**Background**
A small automation builder equips one food factory at a time. Its customers want a driverless pallet truck that brings ingredients and packaging from the store to the production lines. It shares aisles, doors and goods lifts with people on foot, and the work now ties up trained drivers on every shift.

**Goals**
- Carry 1,000 kg with the load centre 600 mm from the fork heels.
- Set pallets on stands 150 mm high, which hold them by the outer runners and leave the floor between open. A full lift takes 6 s at most.
- Travel at 1.5 m/s empty and 1.0 m/s laden, and come to rest within 1.2 m of sensing a person.
- Move 150 pallets a day for ten years.
- Run 8 hours on a charge, and recharge without help.
- Turn round within a 3.5 m circle.
- Find its way without tracks in the floor, with loads up to 1,500 mm high including the pallet, and call doors and lifts by radio.

**Constraints**
- Pallets are 1200 x 800 x 150 mm and are entered from the short side. Below the deck are two openings 115 mm high, between a middle runner 145 mm wide and outer runners 100 mm wide. No boards cross the openings.
- At most 950 mm wide and 2,000 mm high, and 2,250 mm long with a pallet aboard.
- Truck and load together weigh at most 1,750 kg, for the goods lifts.
- Floors are dry, level concrete. Lift doors leave a 30 mm gap, and a laden truck that stops with its wheels in it must drive out again.
- ISO 3691-4 applies.
- Twenty trucks a year, built to order.

# The design

**What the brief loads**

With the drive wheel 505 ahead of the fork heels and the load wheels 760 behind them, the legs carry 9.81 x 1,105 / 1,265 = 8.6 kN of the payload, 4.3 kN each. The truck comes to about 489 kg, so 1,489 kg must be started and stopped. If all its own weight stood on the drive wheel, that wheel would carry 4.80 + 1.24 = 6.0 kN. I use this upper bound for the front end.

**Lifting high over a low floor**

1. *Fixed legs, rising forks.* Forks with rollers on rockers are the usual answer. The stand needs 150 of clearance and the forks need 30 more to reach the deck. A rocker 200 long would have to swing 64 degrees for these 180, starting almost flat, where its push rod has little leverage. Two legs on the floor with forks that rise over them avoid this. The pallet's open underside lets the legs in.

2. *Legs of solid S355 bar, 100 x 50.* They run from 24 to 74 above the floor, 3 under the lowered forks' skin. At the mast foot's rear edge the stress is 4,285 x 940 / 41,667 = 97 MPa. A tube of the same size with 5 mm walls would see 179 MPa beside a weld. The price is 71 kg for the pair.

3. *Forks as 160 x 65 x 8 channels over the legs,* with a 10 x 25 bar along the foot of each wall. At the heel, 4,905 N x 600 / 32 cm³ = 92 MPa. Their top is 85 high when down, in openings of 115. Openings in the skin let the 80 mm load rollers stand in it.

4. *A short mast.* The payload's moment about the mast is 9.81 x 695 = 6.8 kN m. Four rollers, 560 apart in height, take it at 6.1 kN each. Gussets of 25 mm plate, a foot plate and a tie pass it to legs and bulkhead.

5. *One cylinder, 40 bore, 200 stroke, between the channels.* Payload and carriage ask 10.7 kN; the 110 bar relief gives 13.8 kN. At 3 l/min the rod rises 40 mm/s. An electric screw would take every travel shock on the same turns of thread. A check valve holds the load, and a burst valve in the port holds it if the hose fails.

**Getting out of the lift-door gap**

6. *Tandem rollers.* An 80 mm roller in a 30 mm gap needs 0.40 of its load to climb out. With one roller a leg the payload alone asks 3.5 kN; the drive's peak is 280 / 0.115 = 2.4 kN. Two rollers 110 apart on a rocking bogie halve the need to 1.7 kN.

**One wheel that drives, steers and stops**

7. *A single driven wheel under a slewing bearing.* Steering reaches 105 degrees each way, so the truck can pivot about the middle of its bogies. An upright traction motor would stand where the battery belongs, so the motor lies along the axle.

8. *Traction.* A 5 N m motor through 20:1 is rated at 95 N m at the wheel after losses. Rolling at 2% needs 292 N x 0.115 = 34 N m. A laden stop at 1 m/s² needs at most 1,489 N x 0.115 = 171 N m, within the peak of 280. The wheel gearbox has its own 10 kN bearings, so no wheel load enters the motor shaft.

9. *One 20 mm cheek.* The wheel comes off the free side without opening the drive. Bending at the cable notch is 6.0 kN x 54 / 8,400 mm³ = 39 MPa from the vertical load.

10. *Steering torque.* Turning on the spot needs about 0.7 x 6.0 kN x 75 / √8 = 111 N m. The gearmotor and 123:20 gears give 245 N m and 84 degrees a second.

11. *Sprung castors beside the drive wheel.* Rigid ones would lift the driven tyre on an uneven floor. Each spring is set at 15 mm x 44.7 N/mm = 671 N.

**Seeing people, and seeing over the load**

12. *Three safety scanners.* Two front ones look out at 116, through a slot between skirt and covers. The rear one looks at 100, over the legs. It sees under a pallet once the forks have risen more than 130, so the laden truck travels with them 150 up. With the bend estimated below, the pallet's far end then hangs at 105, only 5 over the beam. The beam's spread must be set against that before release; the stroke leaves 50 to travel higher.

13. *Stopping.* The drive brakes at 1.0 m/s² laden and 1.5 m/s² empty. With 0.2 s to respond, the empty truck needs 0.3 + 0.75 = 1.05 m. Without power, the 8 N m motor brake gives 160 N m at the wheel, and stops the laden truck in about 0.54 m after it closes.

14. *Navigation lidar on a post,* its base 1,720 above the floor, clear of a 1,500 load, whose top reaches 1,670 at full lift.

**Power and cables**

15. A 48 V, 100 Ah battery sits over the drive wheel, where its 42 kg adds grip. Copper plates on one side of the skirt charge it at a dock. Motor, encoder and brake cables cross the tyre in a trough, rise through the hollow steering hub and form a loose loop that takes the twist. Fork cables hang in a loop behind the bulkhead. The oil hose is bought, and bends at R100.

**Making twenty a year**

- Plates and brackets: laser cut and bent. No press tools pay at this number.
- Chassis and carriage: weldments. Pin holes are reamed in line afterwards, since welding moves them.
- Crown and cheek: welded first, then the crown is machined true to the cheek.
- Hood and nose: ABS, vacuum formed and routed, because they curve both ways.
- Hubs, pins, shaft and motor housing: turned. The gears are hobbed.
- Camera pod: printed in PA12.
- Bought: motors, gearboxes, bearings, tyre, rollers, castors, hydraulics, battery, drives, controllers and sensors.

**Assembly and service**

1. Weld, machine and coat the frames.
2. Pin in the bogies and castor arms, then bolt in the springs and castors.
3. Fit rollers and cylinder to the carriage and lower it into the mast.
4. Build steering and traction on the drive plate, and lower the unit in from above.
5. Fit power unit, hose, electrics, scanners, charging contacts, tray and battery.
6. Bolt on the post, then the nose. The hood comes in from the front and hangs on the bulkhead's top by two hooks.

For service, the hood lifts 40 and draws forward. The stop buttons' leads are unplugged from behind first; the brow's leads have slack.

**Check against the brief**

- 1,000 kg at 600: the stresses above reach 97 MPa, well under S355's yield of 335 in 50 mm bar; overload still to be tested.
- Pallet openings: met. Each is 227 wide and 115 high, the forks 160 and 85, with 20 free beside the outer runners.
- Stand height: to be tested. The pallet clears 170 at the heels, but under 1,000 kg each leg bends by 4,285 x 940³ / (3 E I) = 5.4 mm. With the forks' own bend, the pallet's far end hangs an estimated 15 lower, which leaves about 5 over the stand. Bend and roller play must be worked out in full; if they use up the 5, the cylinder needs more stroke. Full lift: met, 5.0 s.
- Speeds: met; the motor could reach 1.8 m/s. Forks first, the truck is held to 0.3 m/s.
- Rest within 1.2 m: 1.05 m by calculation, to be tested.
- 150 pallets a day for ten years: about 550,000 lifts, to be tested. The weak spot is the gussets' weld at the mast foot. With 10 mm plate it would see an estimated 150 MPa a rated lift. A class 80 weld stands 80 x (2,000,000 / 550,000)^(1/3) = 123 MPa that often, before any safety factor. The gussets are therefore 25 thick over their full height. Even if each took all of its leg's moment, its foot would see 4,285 x 940 / (25 x 100² / 6) = 97 MPa, which leaves a factor of 1.27. A full calculation and a fatigue test must still show that they last, and so must the legs, at 97 MPa beside the foot's weld, and the forks, at 92 in the heel plate's.
- 8 hours: 4.8 kWh / 550 W = 8.7 h to flat. That is thin, and to be tested. Eight hours take 92% of a new battery and leave little for ageing, so it must grow or the draw must fall.
- Charging without help: not met yet. The truck has its side contacts, but the model has no dock. Still to be worked out are sprung contacts that reach the plates wherever the truck comes to rest, and a charger that keeps them dead until it stands there. Then the two must be tested together.
- Turning circle: met, about 3.1 m.
- Navigation and radio: fitted, to be tested on site.
- Size: met. Width 852 over the charging plates, height 1,778, length about 2,000 with a pallet.
- Weight: met, about 1,489 kg laden. The truck was budgeted at 410 kg; the solid legs and the thick gussets are most of the excess.
- Lift-door gap: not shown yet. The payload's 1.7 kN and 0.3 for rolling leave 0.4 of the peak for the truck's own weight on the bogies. That share and the tyre grip are to be worked out, then tested. From rest, a step of about 4 mm is the most that peak torque climbs, so the lifts must level that well; the buyer has still to be asked whether they do.
- ISO 3691-4: to be assessed, stability with a 1,500 high load included.

design.py (build123d, millimetres) builds the pieces and their assembly, and ends with product, the parts list, where each made piece names the folder of its shop programs. Its other words: bodies: what moves as one, the first standing still; joins: how the copies of a body hold; joints: a tree, each at 0 in the pose drawn; stops: copies that meet at the end of a range; loops: pins that close a linkage; couples: gears, screws, belts and cables; rolls: how it runs on the floor; springs: their two ends; cables: drawn only; order: each copy with the way it comes from, and how far; show: about six seconds of the product at work; along: threaded on before the wire is fixed; carries: the load of its use; yearly: how many are made in a year; spec: the ratings, loads, sizes and flows of such a product; drives: what moves each axis; tools: tool points with their payload; unit: two parts of one bought reducer or screw. Part 1 of 5:

FILE: design.py
"""Driverless pallet truck: one steered drive wheel, two support legs, and forks that a cylinder lifts on a short mast.

The nose points to -x, the fork heels stand at x = 0, the forks are drawn 150 up.
"""

import functools
import math

from build123d import *


# ---- covers
CROWN_X = 1300  # the front is crowned about an upright axis here
FOOT, KNEE, BROW_TOP, ROOF = (-728, -60), (-797, 745), (-490, 1232), (0, 1259)  # x, z: side line at the middle of the body
KNEE_R, BROW_R, SHOULDER_R = 90, 300, 70
HOOD_REAR, HALF_WIDTH, DRAFT = -186, 425, 5  # the sides close in toward the nose
COVER_T = 4
NOSE_INSET = 5  # the nose and the skirt lie this far under the hood's outer face
LINING = NOSE_INSET + COVER_T
BROW_Z, BROW_DIP, BROW_HALF, BROW_END = 868, 18, 300, 312  # the brow's edge dips in the middle
CHEEK_Z, CHEEK_FOOT_X, CHEEK_TOP_X = 130, -484, -682
CHEEK_LINE = [(HOOD_REAR, 1110), (HOOD_REAR, 1065, 80), (-231, 1015, 80), (-279, CHEEK_Z, 30), (CHEEK_FOOT_X, CHEEK_Z, 45), (CHEEK_TOP_X, BROW_Z, 12), (-850, BROW_Z)]
TRIM_Y = 280  # the cheeks are trimmed from the side as far in as this
NOSE_BOTTOM, NOSE_TOP, NOSE_REAR = 150, 925, -440
RECESS_TOP, RECESS_HALF, RECESS_SPLAY, RECESS_DEPTH, RECESS_R, RECESS_BLEND = 430, 110, 15, 12, 40, 10  # the sunk panel low on the nose widens toward the floor
HOOD_SCREW_X, HOOD_SCREW_Z = -312, (240, 650, 1060)
NOSE_SCREW_Z, NOSE_SCREW_AHEAD = (200, 400, 600), 52  # along the cheek's front edge
FITTING_Y, FITTING_Z, PANEL_HOLE = 150, 1040, 22.3  # key switch, camera and start button on the brow
STOP_X, STOP_Y = -215, 260  # stop buttons on the roof
HOOK_Y, HOOK_L, HOOK_T, HOOK_DROP, HOOK_PLAY = 200, 60, 10, 22, 0.3  # the hood hangs on the top of the bulkhead
LENS_LINE = [(0, 845), (-172, 854, 14), (-172, 770, 80), (-50, 610, 40), (50, 610, 40), (172, 770, 80), (172, 854, 14)]  # y, z
LENS_T, LENS_LAP, TAPE_T = 3, 8, 1  # the lens laps over the nose on foam tape
LENS_INSET = NOSE_INSET - TAPE_T
GUIDE_T, GUIDE_PROUD, GUIDE_PLAY, SLOT_R = 20, 3, 1, 4  # edge-lit light guides of opal acrylic, as thick as the sheet comes; each lies on its slot's lower edge, and neutral silicone fills the play above it
BAR_Y, BAR_Z, BAR_L, BAR_LEAN, BAR_DEPTH = 86, 752, 168, 27, 28
STRIP_Z, STRIP_L, STRIP_BACK, STRIP_PITCH = 520, 600, -724, 190
LED_L, LED_W, LED_HOLES, LED_PLUGS, LED_ROOM, BOARD_T = 160, 20, 150, 124, 5, 1.6

# ---- chassis
WALL_X, WALL_T, WALL_TOP, WALL_HALF, WALL_FLANGE_X, WALL_FLANGE_Z = -280, 4, 1230, 402, -335, (200, 1150)
WALL_FRONT = WALL_X - WALL_T
SKIRT_Z, SKIRT_TOP, SKIRT_T, SKIRT_FRONT, SKIRT_CORNER = 25, 95, 4, -772, -724
SIGHT_Y, SIGHT_TOP = 335, 135  # the scanners look aft through these notches in the bulkhead
FLOOR_T, SWING_R, CASTOR_BAY = 6, 210, (-615, -412)  # no floor where the castors swivel and rise
RIB_Y, RIB_T, RIB_FRONT, RIB_ARCH = 217, 6, -690, 150
DECK_Z, DECK_T, DECK_INNER = 305, 12, 205
RAIL_W, RAIL_T = 32, 6
LEG_Y, LEG_W, LEG_H, LEG_Z, LEG_END, LEG_TIP, CROSS_WALL = 200, 100, 50, 24, 625, 882, 5
LEG_TOP = LEG_Z + LEG_H
LEG_CHEEK_T, LEG_CHEEK_X, LEG_CHEEK_Z = 8, 510, 20
BOGIE_X, BOGIE_PITCH, BOGIE_T, BOGIE_TAIL, BOGIE_TAIL_H = 760, 110, 10, 118, 12
STOP_BAR, STOP_BAR_X, STOP_BAR_Z = (20, 12), 112, 58
ROLLER_D, ROLLER_W, ROLLER_SEAT = 80, 70, 19
PIN_D, PIN_PLAY, PRESS, BUSH_D = 20, 0.04, 0.02, 23  # pins f7 in H8
BEARING_FIT = 0.02  # seats N7; both rings are pressed, so the ball bearings are ordered as 2RS C3
PIN_GRIP = LEG_W + 2 * LEG_CHEEK_T
SHIM, SHIMS_A_PIN = (20, 28, 2), 2  # DIN 988; a wider or narrower weldment takes rings of 0.5, 1 and 2 that leave 0.5 of play at most
SHIM_PACK = SHIMS_A_PIN * SHIM[2]
CIRCLIPS = {14: (13.4, 1, 3.5, 2.1, 1.7), 20: (19, 1.2, 4, 2.6, 2)}  # DIN 471: groove, thickness, lug, back, plier hole
FOOT_T, GUSSET_X, GUSSET_Y, GUSSET_T, TIE_T = 20, -180, 195, 25, 10  # the gussets' inner faces stand at GUSSET_Y, clear of the traction drive's screws
FOOT_TOP = LEG_TOP + FOOT_T
MAST_X, MAST_HALF, MAST_TOP, CHANNEL = -95, 115, 1110, (100, 45, 10.5)  # channel: web, flange, wall
MAST_FRONT, MAST_REAR = MAST_X - CHANNEL[0] / 2, MAST_X + CHANNEL[0] / 2
SWITCH_X, SWITCH_Y, SWITCH_GAP = -196, -172, 2  # the gap is set with the forks empty: a load leans the shelf away from the switches, and the rollers' play lets it swing toward them
CABLE_PORTS, PORT_D = [(-135, 765), (135, 765), (0, 1175)], 40  # y, z
LEAD_PORTS, LEAD_PORT_D = [(-STOP_Y, 1165), (STOP_Y, 1165), (350, 255)], 20  # for the stop buttons and the rear scanner

# ---- carriage and lift
FORK_LOW, LIFTED, STROKE = 85, 150, 200
FORK_TOP = FORK_LOW + LIFTED
FORK_L, FORK_W, FORK_H, FORK_T, FORK_R, FORK_FRONT, FORK_TIP_X = 1150, 160, 65, 8, 18, -162, 1000
FORK_BAR, FORK_BAR_END = (10, 25), 450  # a bar along the foot of each wall, from the front end to here
BAND_T, BAND_H, BAND_NOSE, BAND_HALF = 4, 40, 1140, 36
CONDUIT_D, CONDUIT_X, CONDUIT_DROP = 8, (45, 990), 26  # lowered, it stays above the bogie's pin
FORK_PORT, FORK_PORT_D = (-28, -33), 12  # x, z from the fork's top: near its neutral axis
CARRIAGE_HALF, CARRIAGE_TOP, SHELF_T, SIDE_T = 210, 990, 8, 4  # its sides stand on the middle of the forks
SHELF_Z = CARRIAGE_TOP - SHELF_T
HEEL_T, HEEL_WING, HEEL_WING_Z, HEEL_ARCH = 5, 20, 370, (80, 220)  # the wings reach round the forks; y, z of the arch between them
END_T, END_WAIST_Z, END_TOP, SNIPE = 8, 350, 640, 25
CARRIAGE_FRONT = FORK_FRONT - END_T
BEAM, BEAM_WALL, VENT_D, WELD_PLAY = (30, 80), 4, 5, 0.4  # box tubes from side to side
BEAM_X, BEAM_Z = -HEEL_T - BEAM[0] / 2, (330, SHELF_Z - BEAM[1] / 2)
WEB_Y, WEB_T, WEB_WAIST, WEB_FOOT = 59, 12, -60, FORK_TOP + 12  # roller plates
MAST_ROLLER_Z, MAST_ROLLER_D, MAST_ROLLER_W, MAST_ROLLER_OUT = (340, 900), 78.3, 26, 11
CYLINDER_Z, CYLINDER_CLOSED, CYLINDER_PORTS, CYLINDER_PORT_OUT = 120, 375, (46, 274), 35
EYE_W, EYE_R, EYE_LUG_T, PIN_WAY = 25, 22, 12, 32  # drill, reamer, pin and drift go in through the pin ways
ROD_Z = CYLINDER_Z + CYLINDER_CLOSED + LIFTED
EYE_LUG_Y = (EYE_W + 1 + EYE_LUG_T) / 2
EYE_GRIP = 2 * EYE_LUG_Y + EYE_LUG_T
YOKE_Z, YOKE_T = (ROD_Z - 40, ROD_Z + 80), 10
HEEL_SWITCH, CLIP_AT = (-39, FORK_TOP + 24), (165, 640)  # y, z; the sensor faces the middle block of the pallet, on the floor or lifted
WEB_PORT = (-28, 410)  # x, z of its cable's way through the roller plate
BURST_VALVE_L, ELBOW_OUT, ELBOW_RISE = 36, 16, 40
HOSE_D, HOSE_BORE, HOSE_R, HOSE_TURN_Y, HOSE_STUD = 13.4, 6.4, 100, 145, (14, 1.5, 8.5)  # DN6 at its least bend radius; 24 degree studs, light series
CLIP_D, CLIP_SCREW, CLIP_T = 14, 13, 1.8  # P-clips for the carriage's cables
SENSOR_D, SENSOR_L, SENSOR_GAP = 12, 50, 2  # M12 x 1 barrel sensors

# ---- post
POST_FRONT, POST_SEAM, POST_LAP, POST_TOP, POST_T, POST_FLANGE_T, POST_CAP_T = -180, -135, 24, 1720, 2, 10, 4
POST_Z = (MAST_TOP + POST_FLANGE_T, POST_TOP - POST_CAP_T)
POST_BOLTS = [(x, y) for x in (-255, -205) for y in (-90, 90)]
POST_WINDOW = (-255, -205, -55, 55, 15)  # between the bolts, through flange and mast tie
POST_SCREW_X, POST_SCREW_Z = POST_SEAM + POST_LAP / 2, (1160, 1420, 1680)
LIDAR_X, LIDAR_D, LIDAR_H, LIDAR_PCD = -115, 86, 58, 60
POD_Z, POD_W, POD_H, POD_DEPTH, POD_CHIN, POD_T, POD_SCREWS = 1560, 150, 145, 36, (30, 48), 3, (110, 50)

# ---- steering
STEER_X, STEER_RANGE = -505, 105
PLATE_T, PLATE_HALF, PLATE_BOLTS = 12, 262, (150, 484)
PLATE_TOP = DECK_Z + PLATE_T
SLEW_D, SLEW_OD, SLEW_B, SLEW_PITCH, SLEW_PCI, SLEW_PCO, SLEW_N, SLEW_SINK = 90, 210, 25, 147.5, 112, 187, 12, 8.6
SLEW_SEAT, SLEW_SEAT_H, SLEW_WAY = SLEW_OD + 0.05, 3, 158  # the outer ring's register in the drive plate, and the hole inside it
SLEW_Z = PLATE_TOP - SLEW_SEAT_H
MODULE, RING_TEETH, PINION_TEETH, BACKLASH, RING_W, PINION_W = 2, 123, 20, 0.15, 20, 22
PINION_X = STEER_X + MODULE * (RING_TEETH + PINION_TEETH) / 2
RING_Z = DECK_Z - 3 - RING_W
PINION_Z = RING_Z - 1
STEER_SHAFT, STEER_PILOT, STEER_PCD, STEER_BOX_H, STEER_MOTOR_H = 16, 40, 58, 75, 120
HUB_SPIGOT, HUB_BORE, HUB_FLANGE, HUB_FLAT, RING_SINK = 60, 32, 130, 1, 9
ANGLE_RING_D, ANGLE_RING_BORE, ANGLE_Z, ANGLE_GAP, STANDOFF_H, READER_T = 81.5, 40, PLATE_TOP + 33, 0.6, 30, 3
HUB_TOP = ANGLE_Z + 20
READER_POSTS = [(-24, -124), (24, -124)]
READER_SCREW, READER_PITCH, READER_SEAT = 17, 28, 6.8  # from the sensing face, apart, and height of the screws' seat
STEER_STOP_R, STEER_STOP_ANGLE, ZERO_SWITCH_R, TONGUE_W, TONGUE_R = 142, 65, 138, 30, 152
CROWN_T, CROWN_R, CROWN_BOLTS, DOWEL, DOWEL_AT, DOWEL_SEAT, DOWEL_HOLE = 15, 118, (110, 176), (8, 20), (-90, 0), 8, 11
CROWN_Z = RING_Z - CROWN_T
CROWN_STOCK, CROWN_ROUGH_BORE = 20, 54  # as it is welded
TENON, TENON_PITCH, CHEEK_NOTCH = (30, 10), 112, 60  # the cheek's two tenons, long and high, and the cables' notch between them
STOP_SLEEVE_D, STOP_SLEEVE_L = 22, DECK_Z - RING_Z
GUARD_Y, GUARD_W, GUARD_H, GUARD_T, GUARD_EAR, GUARD_SCREWS = (-32, 32), 40, 26, 2, 22, (68, 40)  # the cables' trough over the tyre ends short of the cheek's 10 fillet
BUNDLE_Y, BUNDLE_D, BUNDLE_SCREW = 74, 26, 19  # their clip under the crown

# ---- castors, beside the drive axle
CASTOR_X, CASTOR_Y, CASTOR_D, CASTOR_H, CASTOR_TRAIL, CASTOR_HOLES = STEER_X, 292, 100, 128, 38, (80, 60)
ARM_PIN, ARM_T, ARM_TOP, ARM_FRONT, ARM_HEEL, ARM_DROOP = (-310, 162), 4, 186, -560, -287, 1
LUG_T, SPRING_X, SPRING_D, SPRING_WIRE, SPRING_COILS, SPRING_FREE, SPRING_BOLT = 10, -438, 33, 6, 15, 176, 16
SPRING_L = DECK_Z - DECK_T - CASTOR_H - ARM_T

# ---- traction, along the axle from the middle of the wheel
WHEEL_D, WHEEL_W, RIM_D, RIM_BORE, RIM_SHOULDER, WHEEL_WEB, TRACTION_RATIO = 230, 75, 170, 150, 176, 12, 20
AXLE_Z = WHEEL_D / 2
CHEEK_Y, CHEEK_T, CHEEK_R, CHEEK_BORE, MOUNT_PCD = 44, 20, 93, 142, 162
CHEEK_OUT = CHEEK_Y + CHEEK_T
GEARBOX_D, GEARBOX_Y, GEARBOX_FLANGE, GEARBOX_FLANGE_T, GEARBOX_PCD, GEARBOX_SPIGOT_L = 114, 14, 140, 11, 128, 4
OUTPUT_Y, OUTPUT_D, OUTPUT_T, OUTPUT_PCD, OUTPUT_PILOT, SUN_BORE = -54, 90, 14, 72, 50, 14
BEARING_6202, BEARING_6204 = (15, 35, 11), (20, 47, 14)  # bore, outside, width
STATOR_D, STATOR_BORE, STATOR_L, STATOR_Y, ROTOR_BORE, SLEEVE_BORE = 115, 87, 50, 40, 72, 22
MOUNT_D, MOUNT_T, CAN_D, CAN_PCD, HOUSING_WALL_Y, HOUSING_END = 180, 12, 146, 134, 31, 118
SHIELD_IN, SHIELD_END, BRAKE_Y = HOUSING_END - 3, HOUSING_END + 12, HOUSING_END + 14
COVER_D, COVER_BORE, COVER_FLANGE_T, COVER_LIP_Y, COVER_END = 120, 110, 9, 152, 162
COVER_SEAL, SEAL_GROOVE, SEAL_Y = (102, 2.5), (107, 3.3), 156.5  # O-ring: bore, cord; its groove: diameter, width
SLEEVE_Y = (STATOR_Y - 2, STATOR_Y + STATOR_L + 5)
SPEED_RING_D, SPEED_RING_BORE, SPEED_GAP, SPEED_ANGLE = 40, 20, 0.5, 225
BRAKE_D, BRAKE_L, BRAKE_PCD, BRAKE_BORE, BRAKE_FLANGE, BRAKE_HUB_L, BRAKE_HOLLOW = 103, 49, 90, 14, 6, 20, 31
BRAKE_LEAD_AT, BRAKE_LEAD_OUT = 40, 10  # its lead leaves the magnet upward, beyond the cover
KEY, BRAKE_KEY, KEY_DEPTH, KEYWAY_DEPTH = (5, 20), (5, 16), 3, 2.3  # DIN 6885 A
SLEEVE_KEY, SLEEVE_KEY_DEPTH, SLEEVE_KEYWAY_DEPTH = (6, 20), 3.5, 2.8
SUN_KEY_Y, BRAKE_KEY_Y, SLEEVE_KEY_Y = 0, BRAKE_Y + BRAKE_FLANGE + BRAKE_HUB_L / 2, 66
WAVE_WASHER, WAVE_H = (29, 34.6, 0.4), 1.7  # bore, outside, sheet; its working height
WAVE_Y = GEARBOX_Y + GEARBOX_SPIGOT_L
SLIDING_BEARING_Y = WAVE_Y + WAVE_H  # the wave washer pushes this bearing toward the other, which locates the shaft
GLAND_AT = {"motor": (CAN_D, 103, 270), "encoder": (CAN_D, 108, SPEED_ANGLE)}  # on which diameter, how far along, and the angle

# ---- battery, power unit, scanners and charging contacts
BATTERY_X, BATTERY, BATTERY_BOLTS, BATTERY_LUG_T = -570, (260, 480, 220), (170, 508), 4
TRAY_Z, TRAY_T, TRAY_HALF, TRAY_FOOT, TRAY_X, TRAY_FOOT_X = 443, 3, 283, 332, (-690, -450), -530
TRAY_BOLTS = [(-665, 312), (-555, 312)]
PUMP_AT, PUMP_BOLTS, BUFFER_H, PUMP_BASE_T, PUMP_PORT_Z = (-358, 322), (100, 84), 20, 4, 175
SCANNER_AT, SCANNER_Z, SCANNER_BOLTS, BRACKET_T, BRACKET_SCREWS = (-640, 326), 190, (56, 56), 3, (50, 37)  # at the front corners; they scan 74 under their seat
BRACKET_REACH = SCANNER_AT[1] - RIB_Y - RIB_T / 2
REAR_SCANNER_Y, REAR_SCANNER_Z = LEAD_PORTS[2][0], 174  # it scans over the legs and under the lifted pallet
REAR_REACH, REAR_BRACKET_T = 175, 5  # far enough aft to see both fork tips past the heel plate
JACK_PCD, JACK_GAP = 62, 3  # four jack screws level it by 1.5 degrees each way, 0.74 a turn
HOOP_T, HOOP_HALF, HOOP_NOSE, HOOP_R = 4, 46, 57, 32  # its guard and its bumper, inside; they touch neither it nor its bracket
BUMPER_TOP, HOOP_TOP = 88, 205
DECK_WAY, DECK_WAY_SIZE = (-600, 352), (60, 20, 9)  # cable opening: length, width, corner
CHARGE_AT, CHARGE_BLOCK, CHARGE_PLATE, CHARGE_PITCH, CHARGE_SCREWS, CHARGE_SINK = (-368, 57), (160, 54, 15), (48, 40, 8), 58, 138, 5
CHARGE_COUNTERBORE, WASHER_M6, WASHER_M8 = (13, 8), (6.4, 12, 1.6), (8.4, 16, 1.6)
CONTACT_SLEEVE, CONTACT_HOLE = (8.4, 12, CHARGE_BLOCK[2] - CHARGE_SINK), 12.2  # the stud clamps through this sleeve, not through the acetal
LUG_PALM, LUG_OFFSET, LUG_H = 2, 17, 22

# ---- electrics
PANEL_SIZE, PANEL_Z, PANEL_T, PANEL_OFF, PANEL_SCREWS = (660, 340), 970, 6, 15, (630, 310)
PANEL_X = WALL_FRONT - PANEL_OFF - PANEL_T
EAR, EAR_T, PLUG_H = 16, 4, 12
UNITS = {  # face that it stands on, y, z; width, height, depth; plugs across, plugs up, their diameter
    "Traction drive": ((WALL_FRONT, 130, 630), (150, 170, 60), (3, 3, 22)),
    "Steering drive": ((WALL_FRONT, -15, 640), (100, 150, 45), (3, 3, 15)),
    "Power block": ((WALL_FRONT, -125, 620), (80, 190, 45), (2, 7, 16)),
    "Main contactor": ((WALL_FRONT, -235, 680), (56, 100, 70), (1, 3, 18)),
    "Charge contactor": ((WALL_FRONT, -235, 510), (56, 100, 70), (1, 3, 18)),
    "Isolator": ((WALL_FRONT, -330, 680), (76, 76, 55), (2, 3, 18)),
    "Fuse": ((WALL_FRONT, -330, 510), (56, 120, 40), (1, 3, 18)),
    "Control fuse": ((WALL_FRONT, -365, 790), (26, 50, 35), (1, 2, 13)),
    "Service socket": ((WALL_FRONT, -365, 990), (56, 80, 45), (1, 3, 18)),
    "Computer": ((PANEL_X, 170, 1040), (240, 130, 60), (3, 1, 14)),
    "Safety controller": ((PANEL_X, -65, 1040), (190, 130, 80), (5, 6, 13)),
    "Radio": ((PANEL_X, -240, 1040), (110, 130, 40), (2, 3, 14)),
    "Converter": ((PANEL_X, -220, 870), (150, 80, 45), (4, 1, 13)),
    "Terminal block": ((PANEL_X, -50, 870), (130, 50, 40), (7, 1, 12)),
}
SIGNAL_AT, SIGNAL_SIZE, SIGNAL_HOLES, SIGNAL_OFF = (160, 870), (130, 70), (120, 60), 10
SIGNAL_PLUGS = [(-45 + 18 * k, -26) for k in range(6)]  # supply, link, blue, green, sounder, fan
SOCKET_AT, SOUNDER_AT, FAN_AT, FAN_SIZE, FAN_T, FAN_HOLES, ISOLATOR_HOLE, SERVICE_HOLE = (-365, 880), (-180, 1175), (300, 755), 80, 25, 71.5, 34, 42

# ---- what it carries
PALLET, PALLET_DECK, PALLET_X = (1200, 800, 150), 35, 6
PALLET_TOP = FORK_TOP + PALLET_DECK
LOAD_X, LOAD_TOP, LOAD_TRAY_H, LOAD_CAP_H, CARD_T = (20, 1200), 1400, 75, 250, 5

# ---- screws: clearance hole, pitch, socket head diameter, nut across flats, nut height
METRIC = {3: (3.4, 0.5, 5.5, 5.5, 2.4), 4: (4.5, 0.7, 7, 7, 3.2), 5: (5.5, 0.8, 8.5, 8, 4.7), 6: (6.6, 1, 10, 10, 5.2), 8: (9, 1.25, 13, 13, 6.8),
          10: (11, 1.5, 16, 16, 8.4), 12: (13.5, 1.75, 18, 18, 10.8), 16: (17.5, 2, 24, 24, 14.8), 20: (22, 2.5, 30, 30, 18)}
CLEAR = {d: row[0] for d, row in METRIC.items()}
CLINCH = {4: (5.4, 7.9, 2), 6: (8.7, 11, 4)}  # self-clinching nuts: hole, body, height
TAP_DEPTH = {3: 10, 5: 12, 6: 17}  # blind holes, full thread

SIDES = (-1, 1)
RIGHT, LEFT, BACK, NEAR, UP, DOWN = (1, 0, 0), (-1, 0, 0), (0, 1, 0), (0, -1, 0), (0, 0, 1), (0, 0, -1)
ON_BASE = (Align.CENTER, Align.CENTER, Align.MIN)
UNDER_TOP = (Align.CENTER, Align.CENTER, Align.MAX)


# ================================================================ sketches and places

def outline(points, grow=0):
    """A face through (x, y) corners; a third number rounds that corner."""
    with BuildSketch() as sketch:
        Polygon(*[p[:2] for p in points], align=None)
        for p in points:
            if len(p) > 2:
                fillet(sketch.vertices().sort_by_distance((*p[:2], 0))[0], p[2])
    face = sketch.sketch.face()
    if grow:
        face = Face(face.outer_wire().offset_2d(grow, Kind.INTERSECTION))
    return face if face.normal_at().Z > 0 else -face


def both_sides(half):
    """The corners of one half (y > 0), followed by their mirror images."""
    return [*half, *[(p[0], -p[1], *p[2:]) for p in reversed(half) if p[1]]]


def folded(path, t):
    """The section of a bent sheet that lies to the left of a path; a third number is the inside radius of that bend."""
    corners = [Vector(*p[:2]) for p in path]
    normals = [Vector(a.Y - b.Y, b.X - a.X).normalized() for a, b in zip(corners, corners[1:])]
    right, left = [], []
    for p, corner, n0, n1 in zip(path, corners, [normals[0], *normals], [*normals, normals[-1]]):
        other = corner + (n0 + n1) * (t / (1 + n0.dot(n1)))
        turns_left = n0.cross(n1).Z > 0
        right.append((*p[:2], *[r + t * turns_left for r in p[2:]]))
        left.append((other.X, other.Y, *[r + t * (not turns_left) for r in p[2:]]))
    return outline(right + left[::-1])


def half_section(points):
    """A turned piece's section through (diameter, z) corners; a third number chamfers that corner."""
    with BuildSketch() as sketch:
        Polygon(*[(p[0] / 2, p[1]) for p in points], align=None)
        for p in points:
            if len(p) > 2:
                chamfer(sketch.vertices().sort_by_distance((p[0] / 2, p[1], 0))[0], p[2])
    return Plane.XZ * sketch.sketch.face()


def teeth(count):
    """The outline of a spur gear, 20 degrees, with a tooth on +x."""
    pitch, pressure = MODULE * count / 2, math.radians(20)
    base, tip, root = pitch * math.cos(pressure), pitch + MODULE, pitch - 1.25 * MODULE
    start = max(base, root)

    def flank(r, k, side):
        roll = math.acos(min(base / r, 1))
        half = (math.pi * MODULE / 2 - BACKLASH) / (2 * pitch) + math.tan(pressure) - pressure - math.tan(roll) + roll
        angle = 2 * math.pi * k / count + side * half
        return Vector(r * math.cos(angle), r * math.sin(angle))

    edges = []
    for k in range(count):
        for side in SIDES:
            edges.append(Edge.make_three_point_arc(*[flank(r, k, side) for r in (start, (start + tip) / 2, tip)]))
            if root < start:
                edges.append(Edge.make_line(flank(root, k, side), flank(start, k, side)))
        edges += [Edge.make_line(flank(tip, k, -1), flank(tip, k, 1)), Edge.make_line(flank(root, k, 1), flank(root, k + 1, -1))]
    face = Face(Wire(edges))
    return face if face.normal_at().Z > 0 else -face


def grid(size, at=(0, 0)):
    """The four corners of a hole pattern."""
    return [(at[0] + a * size[0] / 2, at[1] + b * size[1] / 2) for a in SIDES for b in SIDES]


def circle_of(d, count, start=0):
    return [(d / 2 * math.cos(a), d / 2 * math.sin(a)) for a in (math.radians(start + 360 * k / count) for k in range(count))]


def holes(d, points):
    """Round holes in the open sketch."""
    with Locations(*points):
        Circle(d / 2, mode=Mode.SUBTRACT)


def window(x0, x1, y0, y1, r):
    """An opening with round corners in the open sketch."""
    with Locations(((x0 + x1) / 2, (y0 + y1) / 2)):
        RectangleRounded(abs(x1 - x0), abs(y1 - y0), r, mode=Mode.SUBTRACT)


def cable_way(at, size):
    """An opening for cables in the open sketch."""
    with Locations(at):
        RectangleRounded(*size, mode=Mode.SUBTRACT)


def block(x0, x1, y0, y1, z0, z1, mode=Mode.ADD):
    """A box between limits in the open part."""
    with Locations(((x0 + x1) / 2, (y0 + y1) / 2, (z0 + z1) / 2)):
        Box(abs(x1 - x0), abs(y1 - y0), abs(z1 - z0), mode=mode)


def round_bar(d, z0, z1, points=((0, 0),), mode=Mode.ADD):
    """Upright cylinders in the open part."""
    with Locations(*[(*p, (z0 + z1) / 2) for p in points]):
        Cylinder(d / 2, abs(z1 - z0), mode=mode)


def bored(d, depth, places):
    """Holes in the open part, along -z of each place."""
    with Locations(*places):
        Cylinder(d / 2, depth, align=UNDER_TOP, mode=Mode.SUBTRACT)


def tapped(d, places):
    """Blind tapped holes in the open part: the thread, and the core hole three pitches deeper."""
    pitch = METRIC[d][1]
    bored(d, TAP_DEPTH[d], places)
    bored(d - pitch, TAP_DEPTH[d] + 3 * pitch, places)


def countersunk(d, places):
    """Seats for ISO 10642 heads in the open part."""
    with Locations(*places):
        Cone(0, 1.12 * d, 1.12 * d, align=UNDER_TOP, mode=Mode.SUBTRACT)


def aim(at, way, across=None):
    """A place whose z axis points that way."""
    return Location(Plane(at, x_dir=across or (BACK if abs(way[0]) > 0.5 else RIGHT), z_dir=way))


def upright(y, t):
    """Stands a plate, drawn in x and z, in the plane y."""
    return Pos(0, y + t / 2, 0) * Rot(90, 0, 0)


def facing_nose(x, y, z):
    return aim((x, y, z), LEFT, NEAR)


def side_y(x, inset=0):
    """Half the body's width at x."""
    return HALF_WIDTH + (x - HOOD_REAR) * math.tan(math.radians(DRAFT)) - inset / math.cos(math.radians(DRAFT))


def on_side(side, x, z, inset=0):
    sin, cos = math.sin(math.radians(DRAFT)), math.cos(math.radians(DRAFT))
    return aim((x, side * side_y(x), z), (-sin, side * cos, 0), (cos, side * sin, 0)) * Pos(0, 0, -inset)


def front_x(y, z, inset=0):
    """Where the front lies at y and z, away from its rounded knee."""
    end = BROW_TOP if z > KNEE[1] else FOOT
    slope = (end[0] - KNEE[0]) / (end[1] - KNEE[1])
    radius = CROWN_X - KNEE[0] - slope * (z - KNEE[1]) - inset * math.hypot(1, slope)
    return CROWN_X - math.sqrt(radius**2 - y**2)


def on_brow(y):
    x = front_x(y, FITTING_Z)
    outward = Vector(x - CROWN_X, y, 0).normalized() * (BROW_TOP[1] - KNEE[1]) + Vector(0, 0, BROW_TOP[0] - KNEE[0])
    return aim((x, y, FITTING_Z), tuple(outward.normalized()), (y, CROWN_X - x, 0))


ROOF_SLOPE = (ROOF[1] - BROW_TOP[1]) / (ROOF[0] - BROW_TOP[0])


def roof_z(x, y, inset=0):
    """The height of the roof, behind its rounded front."""
    return ROOF[1] - ROOF_SLOPE * (math.hypot(CROWN_X - x, y) - CROWN_X + ROOF[0]) - inset * math.hypot(1, ROOF_SLOPE)


def on_roof(x, y):
    outward = Vector(x - CROWN_X, y, 0).normalized() * ROOF_SLOPE + Vector(UP)
    return aim((x, y, roof_z(x, y)), tuple(outward.normalized()), (y, CROWN_X - x, 0))


def rail_x(z):
    return CHEEK_FOOT_X + (CHEEK_TOP_X - CHEEK_FOOT_X) * (z - CHEEK_Z) / (BROW_Z - CHEEK_Z) - NOSE_SCREW_AHEAD


def unit_place(name):
    return facing_nose(*UNITS[name][0])


def unit_ears(name):
    """Screw holes in a unit's ears: two for a narrow unit, else four."""
    w, h, _ = UNITS[name][1]
    return grid((w - 40, h + EAR)) if w > 90 else [(0, s * (h + EAR) / 2) for s in SIDES]


def unit_plugs(name):
    """Plugs on a unit's face, row by row from the bottom."""
    _, (w, h, _), (across, up, _) = UNITS[name]
    return [(w * ((i + 0.5) / across - 0.5), h * ((j + 0.5) / up - 0.5)) for j in range(up) for i in range(across)]


def unit_screws(face_x):
    """y and z of the screws of all units on that face."""
    return [(at[1] - a, at[2] + b) for name, (at, _, _) in UNITS.items() if at[0] == face_x for a, b in unit_ears(name)]


def bracket_holes(reach, t):
    return [aim((s * BRACKET_SCREWS[0] / 2, t - reach, BRACKET_SCREWS[1]), BACK) for s in SIDES]


HOOD_SCREWS = [on_side(s, HOOD_SCREW_X, z) for s in SIDES for z in HOOD_SCREW_Z]
NOSE_SCREWS = [on_side(s, rail_x(z), z, NOSE_INSET) for s in SIDES for z in NOSE_SCREW_Z]
FITTINGS = [on_brow(y) for y in (FITTING_Y, 0, -FITTING_Y)]
STOPS = [on_roof(STOP_X, s * STOP_Y) for s in SIDES]
CHARGER = on_side(1, *CHARGE_AT, NOSE_INSET)
BAR_PLACES = [Pos(0, s * BAR_Y, BAR_Z) * Rot(-s * BAR_LEAN, 0, 0) for s in SIDES]
SCANNERS = [*[Pos(SCANNER_AT[0], s * SCANNER_AT[1], SCANNER_Z) * Rot(0, 0, 90 - 90 * s) for s in SIDES], Pos(WALL_X + REAR_REACH, REAR_SCANNER_Y, REAR_SCANNER_Z) * Rot(0, 0, -90)]
REAR_BRACKET, JACKS = SCANNERS[2] * Pos(0, 0, JACK_GAP), circle_of(JACK_PCD, 4)
REAR_BRACKET_HOLES = [REAR_BRACKET * hole for hole in bracket_holes(REAR_REACH, REAR_BRACKET_T)]

# the oil hose rises from the cylinder, crosses the bulkhead on the slant and turns into the power unit
PUMP_BLOCK, PUMP_OUTLET_L = 80, 26
HOSE_X, HOSE_Z = MAST_X - CYLINDER_PORT_OUT - BURST_VALVE_L - ELBOW_OUT, DECK_Z + BUFFER_H + PUMP_PORT_Z
HOSE_WAY = [Vector(HOSE_X, 0, CYLINDER_Z + CYLINDER_PORTS[0] + ELBOW_RISE - HOSE_STUD[2]), Vector(HOSE_X, 0, HOSE_Z), Vector(PUMP_AT[0], HOSE_TURN_Y, HOSE_Z),
            Vector(PUMP_AT[0], PUMP_AT[1] - PUMP_BLOCK / 2 - PUMP_OUTLET_L + HOSE_STUD[2], HOSE_Z)]
HOSE_PORT = (round(HOSE_TURN_Y * (WALL_X - WALL_T / 2 - HOSE_X) / (PUMP_AT[0] - HOSE_X)), HOSE_Z)


# ================================================================ covers and lights

@functools.cache
def skin(inset):
    """The whole body as one solid, that far under the hood's outer face."""
    crown = Axis((CROWN_X, 0, 0), UP)
    side_line = outline([FOOT, (*KNEE, KNEE_R), (*BROW_TOP, BROW_R), ROOF, (ROOF[0], FOOT[1])], -inset)
    plan = outline(both_sides([(x, side_y(x, inset)) for x in (-900, -100)]))
    with BuildPart() as body:
        revolve((Plane.XZ * side_line).rotate(crown, -30), crown, 60)
        extrude(plan, amount=1600, mode=Mode.INTERSECT)
        sides = [f for f in body.faces().filter_by(GeomType.PLANE) if abs(f.normal_at().Y) > 0.9]
        fillet([e for f in sides for e in f.edges() if e.center().X < HOOD_REAR and e.center().Z > 50], SHOULDER_R - inset)
    return body.part


def cheek_scrap():
    """What is trimmed off round a cheek, seen from the side."""
    return outline([*CHEEK_LINE, (-850, 0), (-150, 0), (-150, CHEEK_LINE[0][1])])


def brow_scrap():
    """What is trimmed off under the brow, seen from the front."""
    with BuildSketch() as sketch:
        with BuildLine():
            ThreePointArc((-BROW_HALF, BROW_Z), (0, BROW_Z - BROW_DIP), (BROW_HALF, BROW_Z))
            Polyline((BROW_HALF, BROW_Z), (BROW_END, BROW_Z), (BROW_END, 0), (-BROW_END, 0), (-BROW_END, BROW_Z), (-BROW_HALF, BROW_Z))
        make_face()
    return sketch.sketch.face()


def make_hood():
    with BuildPart() as hood:
        add(skin(0))
        add(skin(COVER_T), mode=Mode.SUBTRACT)
        block(-900, HOOD_REAR, -500, 500, CHEEK_Z - 10, 1400, Mode.INTERSECT)
        extrude(Plane.YZ.offset(-750) * brow_scrap(), amount=100, both=True, mode=Mode.SUBTRACT)
        for s in SIDES:
            extrude(Plane.XZ.offset(s * TRIM_Y) * cheek_scrap(), amount=s * HALF_WIDTH, mode=Mode.SUBTRACT)
        bored(PANEL_HOLE, 20, [p * Pos(0, 0, 10) for p in FITTINGS + STOPS])
        bored(CLEAR[6], 20, [p * Pos(0, 0, 10) for p in HOOD_SCREWS])
    return hood.part


def make_hood_hook():  # cemented under the roof; its slot has a lead-in
    middle, slot, low = WALL_X - WALL_T / 2, WALL_T / 2 + HOOK_PLAY, WALL_TOP - HOOK_DROP
    front, rear = ((x, roof_z(x, HOOK_Y + HOOK_T / 2, COVER_T)) for x in (middle - HOOK_L / 2, middle + HOOK_L / 2))
    prong = [(HOOK_L / 2, WALL_TOP - 4), (slot + 14, low, 3), (slot + 4, low), (slot, low + 8), (slot, WALL_TOP)]
    with BuildPart() as hook:
        extrude(outline([front, rear, *[(middle + p[0], *p[1:]) for p in prong], *[(middle - p[0], *p[1:]) for p in prong[::-1]]]), amount=HOOK_T)
    return hook.part


def strip_slot():
    return outline([(*p, SLOT_R) for p in both_sides([(-STRIP_L / 2 - SLOT_R, (GUIDE_T + GUIDE_PLAY) / 2), (STRIP_L / 2 + SLOT_R, (GUIDE_T + GUIDE_PLAY) / 2)])]).moved(Pos(0, STRIP_Z + GUIDE_PLAY / 2))


def bar_slots():
    slot = outline([(*p, SLOT_R) for p in both_sides([(s * (GUIDE_T + GUIDE_PLAY) / 2, BAR_L / 2 + SLOT_R) for s in SIDES])])
    return [Pos(s * BAR_Y, BAR_Z) * Rot(0, 0, -s * BAR_LEAN) * Pos(-s * GUIDE_PLAY / 2, 0) * slot for s in SIDES]


def nose_skin(inset):
    """The body with the nose's sunk panel, whose walls slope at 45 degrees."""
    wall = inset - NOSE_INSET
    line = [(y, z, *r) for z, y, *r in both_sides([(RECESS_TOP, RECESS_HALF, RECESS_R), (-100, RECESS_HALF + (RECESS_TOP + 100) * math.tan(math.radians(RECESS_SPLAY)))])]
    floor = Plane((front_x(0, RECESS_TOP, NOSE_INSET + RECESS_DEPTH), 0, RECESS_TOP), x_dir=BACK, z_dir=(KNEE[1] - FOOT[1], 0, FOOT[0] - KNEE[0])) * Pos(0, -RECESS_TOP)
    with BuildPart() as panel:
        loft([floor * Pos(0, 0, depth) * outline(line, wall * math.sqrt(2) - depth) for depth in (-30, 25)])
        add(skin(inset + RECESS_DEPTH), mode=Mode.SUBTRACT)
    with BuildPart() as body:
        add(skin(inset))
        add(panel.part, mode=Mode.SUBTRACT)
        cones = [f for f in body.faces().filter_by(GeomType.CONE) if f.bounding_box().min.Z < NOSE_BOTTOM]
        sunk, front = sorted(cones, key=lambda f: f.area)
        rim, foot = ([e for e in f.edges() if abs(e.center().Y) < TRIM_Y and 50 < e.center().Z < STRIP_Z] for f in (front, sunk))
        fillet(rim, RECESS_BLEND + COVER_T - wall)
        fillet([body.edges().sort_by_distance(e @ 0.5)[0] for e in foot], RECESS_BLEND + wall)
    return body.part


def make_nose():
    with BuildPart() as nose:
        add(nose_skin(NOSE_INSET))
        add(nose_skin(LINING), mode=Mode.SUBTRACT)
        block(-900, NOSE_REAR, -500, 500, NOSE_BOTTOM, NOSE_TOP, Mode.INTERSECT)
        for opening in (outline(LENS_LINE, -LENS_LAP), strip_slot()):
            extrude(Plane.YZ.offset(-650) * opening, amount=-200, mode=Mode.SUBTRACT)
        bored(CLEAR[6], 20, [p * Pos(0, 0, 10) for p in NOSE_SCREWS])
    return nose.part


def make_blue_lens():
    with BuildPart() as lens:
        add(skin(LENS_INSET - LENS_T))
        add(skin(LENS_INSET), mode=Mode.SUBTRACT)
        extrude(Plane.YZ.offset(-650) * outline(LENS_LINE), amount=-200, mode=Mode.INTERSECT)
        for slot in bar_slots():
            extrude(Plane.YZ.offset(-650) * slot, amount=-200, mode=Mode.SUBTRACT)
    return lens.part


def bar_face(along):
    """x and length of a point on a light bar's outer edge."""
    lean = math.radians(BAR_LEAN)
    return front_x(BAR_Y + along * math.sin(lean), BAR_Z + along * math.cos(lean), LENS_INSET - LENS_T - GUIDE_PROUD - 2), along


BAR_ENDS = [Vector(*bar_face(s * BAR_L / 2)) + Vector(BAR_DEPTH, 0) for s in SIDES]
BAR_SEAT = aim((BAR_ENDS[0] + BAR_ENDS[1]) / 2 + Vector(0, 0, GUIDE_T / 2), tuple((BAR_ENDS[1] - BAR_ENDS[0]).cross(Vector(UP))), tuple(BAR_ENDS[1] - BAR_ENDS[0]))
STRIP_SEATS = [aim((STRIP_BACK, k * STRIP_PITCH, GUIDE_T / 2), RIGHT) for k in (-1, 0, 1)]


def led_seats(seats):
    """Room for the LEDs and two tapped holes for each board, in the back of the open light guide"""
    with Locations(*seats):
        Box(LED_HOLES - 12, 2 * GUIDE_T, 2 * LED_ROOM, mode=Mode.SUBTRACT)
    tapped(3, [seat * Pos(s * LED_HOLES / 2, 0, 0) for seat in seats for s in SIDES])


def make_light_bar():
    knee = (KNEE[1] - BAR_Z) / math.cos(math.radians(BAR_LEAN))
    with BuildPart() as bar:
        extrude(outline([(*bar_face(-BAR_L / 2), 2), (*bar_face(knee), KNEE_R), (*bar_face(BAR_L / 2), 2), *[(p.X, p.Y) for p in BAR_ENDS[::-1]]]), amount=GUIDE_T)
        led_seats([BAR_SEAT])
    return bar.part


def make_status_strip():
    with BuildPart() as strip:
        with BuildSketch():
            with BuildLine():
                edge = [(front_x(y, STRIP_Z, NOSE_INSET - GUIDE_PROUD), y) for y in (-STRIP_L / 2, 0, STRIP_L / 2)]
                ThreePointArc(*edge)
                Polyline(edge[2], (STRIP_BACK, STRIP_L / 2), (STRIP_BACK, -STRIP_L / 2), edge[0])
            make_face()
        extrude(amount=GUIDE_T)
        led_seats(STRIP_SEATS)
    return strip.part


def make_led_board():
    with BuildPart() as board:
        with BuildSketch():
            Rectangle(LED_L, LED_W)
            holes(3.2, [(s * LED_HOLES / 2, 0) for s in SIDES])
        extrude(amount=BOARD_T)
    return board.part


def make_signal_board():
    with BuildPart() as board:
        with BuildSketch():
            Rectangle(*SIGNAL_SIZE)
            holes(3.2, grid(SIGNAL_HOLES))
        extrude(amount=BOARD_T)
    return board.part


# ================================================================ chassis, one weldment

def make_bulkhead():
    low, high = WALL_FLANGE_Z
    skirt = side_y(WALL_FRONT, LINING)
    face = [(SKIRT_Z, skirt), (SKIRT_TOP, skirt), (SKIRT_TOP, SIGHT_Y, 8), (SIGHT_TOP, SIGHT_Y, 8), (SIGHT_TOP, WALL_HALF), (low, WALL_HALF), (low, 450), (high, 450), (high, WALL_HALF), (WALL_TOP, WALL_HALF, SHOULDER_R)]
    with BuildPart() as wall:
        extrude(folded(both_sides([(WALL_FLANGE_X, side_y(WALL_FLANGE_X, COVER_T)), (WALL_X, side_y(WALL_X, COVER_T), WALL_T)])[::-1], WALL_T), amount=WALL_TOP)
        block(WALL_FLANGE_X - 1, WALL_X + 1, -450, 450, 0, low, Mode.SUBTRACT)
        block(WALL_FRONT, WALL_X, -skirt, skirt, 0, low)
        with BuildSketch(Plane.YZ):
            add(outline([(p[1], p[0], *p[2:]) for p in both_sides(face)]))
            holes(PORT_D, [*CABLE_PORTS, HOSE_PORT])
            holes(LEAD_PORT_D, LEAD_PORTS)
            holes(PANEL_HOLE, [SOCKET_AT, SOUNDER_AT])
            holes(ISOLATOR_HOLE, [UNITS["Isolator"][0][1:]])
            holes(SERVICE_HOLE, [UNITS["Service socket"][0][1:]])
            holes(4, unit_screws(WALL_FRONT) + grid((FAN_HOLES, FAN_HOLES), FAN_AT))
            holes(CLEAR[6], grid(PANEL_SCREWS, (0, PANEL_Z)))
            for y, z in (FAN_AT, (-FAN_AT[0], 380)):  # air outlet and inlet
                with Locations((y, z)):
                    with GridLocations(0, 11, 1, 6):
                        SlotOverall(56, 6, mode=Mode.SUBTRACT)
        extrude(amount=-400, mode=Mode.INTERSECT)
        bored(CLINCH[6][0], 20, HOOD_SCREWS + REAR_BRACKET_HOLES)
    return wall.part


def skirt_line(inset, rear):
    grow = inset - NOSE_INSET
    return both_sides([(SKIRT_FRONT, 0, 2000 - grow), (SKIRT_CORNER, side_y(SKIRT_CORNER, NOSE_INSET), 80 - grow), (rear, side_y(rear, NOSE_INSET))])


def make_skirt():
    line = skirt_line(LINING, WALL_X)
    with BuildPart() as skirt:
        extrude(Pos(0, 0, SKIRT_Z) * folded([*line[2::-1], *line[:2:-1]], SKIRT_T), amount=SKIRT_TOP - SKIRT_Z)
        bored(CLINCH[6][0], 20, [CHARGER * Pos(s * CHARGE_SCREWS / 2, 0, 5) for s in SIDES])  # charging block
        bored(26, 20, [CHARGER * Pos(s * CHARGE_PITCH / 2, 0, 5) for s in SIDES])
    return skirt.part


def make_floor_plate():
    with BuildPart() as plate:
        with BuildSketch():
            add(outline(skirt_line(NOSE_INSET, WALL_X), -SKIRT_T))
            holes(2 * SWING_R, [(STEER_X, 0)])
            window(CASTOR_BAY[0], 0, -500, 500, 1)
        extrude(amount=FLOOR_T)
    return plate.part


def make_skirt_stay():
    with BuildPart() as stay:
        with BuildSketch():
            add(outline([(CASTOR_BAY[1], SWING_R), (WALL_FRONT, SWING_R), *[(x, side_y(x, LINING)) for x in (WALL_FRONT, CASTOR_BAY[1])]]))
            window(CASTOR_BAY[1] + 22, WALL_FRONT - 24, SWING_R + 28, 376, 20)
        extrude(amount=FLOOR_T)
    return stay.part

def make_rib():
    arch = [(CASTOR_BAY[0], SKIRT_TOP), (CASTOR_BAY[0] + 20, RIB_ARCH, 30), (CASTOR_BAY[1] - 20, RIB_ARCH, 30), (CASTOR_BAY[1], SKIRT_TOP)]
    with BuildPart() as rib:
        with BuildSketch():
            add(outline([(RIB_FRONT, SKIRT_TOP), *arch, (WALL_FRONT, SKIRT_TOP), (WALL_FRONT, DECK_Z - DECK_T), (RIB_FRONT, DECK_Z - DECK_T)]))
            window(-570, -380, RIB_ARCH + 35, 260, 30)
            holes(36, [(ARM_PIN[0] - 4, ARM_PIN[1])])
            holes(6, [(SCANNER_AT[0] + s * BRACKET_SCREWS[0] / 2, SCANNER_Z + BRACKET_SCREWS[1]) for s in SIDES])
        extrude(amount=RIB_T)
    return rib.part


def make_deck():
    edge = LINING + RAIL_T
    with BuildPart() as deck:
        with BuildSketch():
            add(outline([(RIB_FRONT, DECK_INNER), (WALL_FRONT, DECK_INNER), (WALL_FRONT, side_y(WALL_FRONT, edge)), (RIB_FRONT, side_y(RIB_FRONT, edge), 30)]))
            holes(12, [p for p in grid(PLATE_BOLTS, (STEER_X, 0)) if p[1] > 0])
            holes(SPRING_BOLT, [(SPRING_X, CASTOR_Y)])
            holes(8, TRAY_BOLTS + grid(PUMP_BOLTS, PUMP_AT))
            cable_way(DECK_WAY, DECK_WAY_SIZE)
            window(-535, -465, 270, 355, 15)
            window(PUMP_AT[0] - 30, PUMP_AT[0] + 30, 270, 375, 15)
        extrude(amount=DECK_T)
    return deck.part


def make_nose_rail():  # it ends above the scanners' sight
    def along(z):
        return (rail_x(z) - rail_x(0)) / math.cos(math.radians(DRAFT))

    low, top = NOSE_SCREW_Z[0] - 16, NOSE_SCREW_Z[-1] + 16
    with BuildPart() as rail:
        with BuildSketch():
            add(outline([(along(z) + s * RAIL_W / 2, z, 6) for z, s in ((low, -1), (low, 1), (top, 1), (top, -1))]))
            holes(6, [(along(z), z) for z in NOSE_SCREW_Z])
        extrude(amount=RAIL_T)
    return rail.part


def make_leg():  # solid flat bar; the toes of the welds at the mast foot are ground smooth
    with BuildPart() as leg:
        block(0, LEG_END - WALL_X, -LEG_W / 2, LEG_W / 2, -LEG_H / 2, LEG_H / 2)
    return leg.part


def make_cross_tube():
    with BuildPart() as tube:
        with BuildSketch(Plane.YZ):
            RectangleRounded(LEG_W, LEG_H, 1.6 * CROSS_WALL)
            RectangleRounded(LEG_W - 2 * CROSS_WALL, LEG_H - 2 * CROSS_WALL, 0.6 * CROSS_WALL, mode=Mode.SUBTRACT)
        extrude(amount=2 * LEG_Y - LEG_W)
    return tube.part


def make_leg_cheek():
    with BuildPart() as cheek:
        with BuildSketch():
            add(outline([(LEG_CHEEK_X, LEG_Z + 14, 6), (LEG_CHEEK_X + 50, LEG_Z), (BOGIE_X - 60, LEG_Z), (BOGIE_X - 30, LEG_CHEEK_Z), (LEG_TIP - 60, LEG_CHEEK_Z, 30), (LEG_TIP + 4, LEG_Z + 24, 10),
                         (LEG_TIP + 4, LEG_TOP, 4), (LEG_CHEEK_X + 50, LEG_TOP), (LEG_CHEEK_X, LEG_TOP - 14, 6)]))
            holes(PIN_D, [(BOGIE_X, ROLLER_D / 2)])
        extrude(amount=LEG_CHEEK_T)
    return cheek.part


def make_stop_bar():  # ties the cheeks, and stops the bogie
    with BuildPart() as bar:
        Box(STOP_BAR[0], LEG_W, STOP_BAR[1], align=ON_BASE)
    return bar.part


def make_mast_foot():
    # its front edge is welded into a 12 deep bevel on each leg's end and ground flush before the bulkhead goes on; fillets are 10 across the legs, 7 along them and 6 to the bulkhead
    with BuildPart() as foot:
        extrude(outline(both_sides([(WALL_X, LEG_Y + 42), (GUSSET_X, LEG_Y + 42, 10), (GUSSET_X, MAST_HALF + 2, 6), (MAST_REAR + 4, MAST_HALF + 2, 4)])), amount=FOOT_T)
    return foot.part


def make_gusset():  # a sling through its top window lifts the truck
    # its foot is bevelled and welded through, with 6 fillets, and the weld's rear end is ground smooth
    top = MAST_TOP - TIE_T
    with BuildPart() as gusset:
        with BuildSketch():
            add(outline([(WALL_X, FOOT_TOP), (GUSSET_X, FOOT_TOP), (GUSSET_X, top), (WALL_X, top)]))
            for z in range(480, 1000, 150):
                window(WALL_X + 12, GUSSET_X - 28, z, z + 110, 24)
        extrude(amount=GUSSET_T)
    return gusset.part


def make_mast_channel():
    web, flange, wall = CHANNEL
    with BuildPart() as channel:
        block(-web / 2, web / 2, 0, flange, FOOT_TOP, MAST_TOP)
        block(wall - web / 2, web / 2 - wall, wall, flange, FOOT_TOP, MAST_TOP, Mode.SUBTRACT)
        bored(PIN_WAY, wall, [aim((0, 0, CYLINDER_Z), NEAR)])  # the cylinder's pin goes in here
    return channel.part


def make_mast_tie():
    with BuildPart() as tie:
        with BuildSketch():
            add(outline(both_sides([(WALL_X, GUSSET_Y + GUSSET_T + 12), (GUSSET_X, GUSSET_Y + GUSSET_T + 12, 6), (GUSSET_X, MAST_HALF, 6), (MAST_FRONT, MAST_HALF), (MAST_FRONT, 60), (GUSSET_X - 5, 40, 10)])))
            holes(8, POST_BOLTS)
            window(*POST_WINDOW)
        extrude(amount=TIE_T)
    return tie.part


SWITCH_Z = [CARRIAGE_TOP - SHELF_T / 2 - LIFTED + lift for lift in (0, STROKE)]  # they see the edge of the shelf


def make_switch_rail():
    inner = -GUSSET_Y
    with BuildPart() as rail:
        with BuildSketch():
            add(outline([(inner, SWITCH_Z[0] - 20), (SWITCH_Y + 18, SWITCH_Z[0] - 20, 8), (SWITCH_Y + 18, SWITCH_Z[1] + 20, 8), (inner, SWITCH_Z[1] + 20)]))
            holes(SENSOR_D, [(SWITCH_Y, z) for z in SWITCH_Z])
        extrude(amount=WALL_T)
    return rail.part


def make_foot_lug():
    low = FOOT_TOP - CYLINDER_Z
    with BuildPart() as lug:
        with BuildSketch():
            add(outline([(-36, low), (36, low), (EYE_R, EYE_R, 16), (-EYE_R, EYE_R, 16)]))
            holes(PIN_D, [(0, 0)])
        extrude(amount=EYE_LUG_T)
    return lug.part


def make_castor_lug():
    with BuildPart() as lug:
        with BuildSketch():
            add(outline(both_sides([(-EYE_R, EYE_R, 20), (WALL_FRONT - ARM_PIN[0], EYE_R)])))
            holes(BUSH_D, [(0, 0)])
        extrude(amount=LUG_T)
    return lug.part


# ================================================================ running gear

def circlip_groove(d, z, way):
    """The corners of a DIN 471 groove that starts at z and runs that way."""
    floor, t = CIRCLIPS[round(d)][:2]
    end = z + way * (t + 0.1)
    return [(d, z), (floor, z), (floor, end), (d, end)]


def pin_section(grip):
    """A headed pin with a press seat under its head, room for the shims, and the groove for a circlip."""
    d, seat, reach = PIN_D - PIN_PLAY, PIN_D + 2 * PRESS, grip + SHIM_PACK
    return [(0, 3.5), (26, 3.5, 0.5), (26, 0), (seat, 0), (seat, -ARM_T), (d, -ARM_T - 0.5), *circlip_groove(d, -reach - 0.2, -1), (d, -reach - 4.5, 1), (0, -reach - 4.5)]


def make_pivot_pin():
    with BuildPart() as pin:
        revolve(half_section(pin_section(PIN_GRIP)), Axis.Z)
    return pin.part


def make_cylinder_pin():
    with BuildPart() as pin:
        revolve(half_section(pin_section(EYE_GRIP)), Axis.Z)
    return pin.part


BOGIE_OUT = LEG_W / 2 - 1
AXLE_END = 16
AXLE_HALF = [(26, ROLLER_SEAT, 0.5), (BEARING_6204[0] + 0.01, ROLLER_SEAT), (BEARING_6204[0] + 0.01, BOGIE_OUT - BOGIE_T, 0.5), (AXLE_END + 2 * PRESS, BOGIE_OUT - BOGIE_T), (AXLE_END + 2 * PRESS, BOGIE_OUT, 0.8), (0, BOGIE_OUT)]


def make_roller_axle():  # seats for two 6204 bearings
    with BuildPart() as axle:
        revolve(half_section(both_sides(AXLE_HALF)), Axis.Z)
    return axle.part


SPACER_BORE, SPACER_D = BEARING_6204[0] + 0.2, 26
SPACER_L = BOGIE_OUT - BOGIE_T - ROLLER_SEAT - BEARING_6204[2]
ROLLER_SPACER = [(SPACER_BORE, 0, 0.3), (SPACER_D, 0, 0.3), (SPACER_D, SPACER_L, 0.3), (SPACER_BORE, SPACER_L, 0.3)]


def make_roller_spacer():  # it keeps a bearing against the axle's shoulder
    with BuildPart() as spacer:
        revolve(half_section(ROLLER_SPACER), Axis.Z)
    return spacer.part


def make_bogie_plate():
    with BuildPart() as plate:
        with BuildSketch():
            tail, waist = BOGIE_TAIL_H / 2, BOGIE_PITCH / 2 + 12
            add(outline(both_sides([(-BOGIE_TAIL, tail), (-BOGIE_TAIL + 22, tail), (-waist, 22, 20), (waist, 22, 20), (BOGIE_TAIL - 22, tail), (BOGIE_TAIL, tail)])))
            holes(BUSH_D, [(0, 0)])
            holes(AXLE_END, [(s * BOGIE_PITCH / 2, 0) for s in SIDES])
        extrude(amount=BOGIE_T)
    return plate.part


def make_castor_arm():
    half = PIN_GRIP / 2
    with BuildPart() as arm:
        extrude(Plane.YZ.offset(ARM_FRONT) * folded([(-half, ARM_TOP), (-half, CASTOR_H, ARM_T), (half, CASTOR_H, ARM_T), (half, ARM_TOP)], ARM_T), amount=ARM_HEEL - ARM_FRONT)
        with BuildSketch(Plane.XZ):
            add(outline([(ARM_FRONT, ARM_TOP), (ARM_FRONT, ARM_TOP - 24), (SPRING_X, ARM_TOP)]))
            with Locations(ARM_PIN):
                Circle(PIN_D / 2)
        extrude(amount=PIN_GRIP, both=True, mode=Mode.SUBTRACT)
        with BuildSketch(Plane.XY.offset(CASTOR_H)):
            with Locations(*grid(CASTOR_HOLES, (CASTOR_X, 0))):
                Circle(CLEAR[8] / 2)
            with Locations((SPRING_X + 1.5, 0)):
                SlotOverall(SPRING_BOLT + 8, SPRING_BOLT + 2)
        extrude(amount=ARM_T, mode=Mode.SUBTRACT)
    return arm.part


def make_castor_spring():
    with BuildPart() as spring:
        round_bar(SPRING_D, 0, SPRING_L)
        round_bar(SPRING_D - 2 * SPRING_WIRE, 0, SPRING_L, mode=Mode.SUBTRACT)
    return spring.part


# ================================================================ carriage, one weldment
# Each fork hangs by both walls in the heel plate and bears up against its end plate; the side over it takes the moment to the two beams, and they to the roller plates.

def make_fork():  # its top lies at z = 0
    half = FORK_W / 2
    with BuildPart() as fork:
        extrude(Plane.YZ.offset(FORK_FRONT) * folded([(half, -FORK_H), (half, 0, FORK_R), (-half, 0, FORK_R), (-half, -FORK_H)], FORK_T), amount=FORK_TIP_X - FORK_FRONT)
        with BuildSketch():  # the load rollers stand in this opening when the forks are down
            with Locations((BOGIE_X, 0)):
                RectangleRounded(BOGIE_PITCH + 60, ROLLER_W + 6, 10)
        extrude(amount=-FORK_T, mode=Mode.SUBTRACT)
        bored(FORK_PORT_D, FORK_W, [aim((FORK_PORT[0], half, FORK_PORT[1]), BACK)])  # through both walls, so that one fork suits either side
    return fork.part


def make_fork_bar():
    with BuildPart() as bar:
        block(FORK_FRONT, FORK_BAR_END, -FORK_BAR[0] / 2, FORK_BAR[0] / 2, -FORK_BAR[1] / 2, FORK_BAR[1] / 2)
    return bar.part


def make_fork_tip():
    with BuildPart() as tip:
        extrude(outline(both_sides([(FORK_TIP_X, FORK_W / 2), (FORK_L, BAND_HALF + 2, 24)])), amount=FORK_T)
    return tip.part


def make_tip_band():
    with BuildPart() as band:
        extrude(folded(both_sides([(FORK_TIP_X + 1.2, FORK_W / 2 - 4), (BAND_NOSE, BAND_HALF, 2 * BAND_T)])[::-1], BAND_T), amount=BAND_H)
        bored(SENSOR_D, BAND_T, [aim((BAND_NOSE, 0, BAND_H / 2), RIGHT)])
    return band.part


def make_conduit():
    with BuildPart() as tube:
        round_bar(CONDUIT_D, *CONDUIT_X)
        round_bar(CONDUIT_D - 2, *CONDUIT_X, mode=Mode.SUBTRACT)
    return tube.part
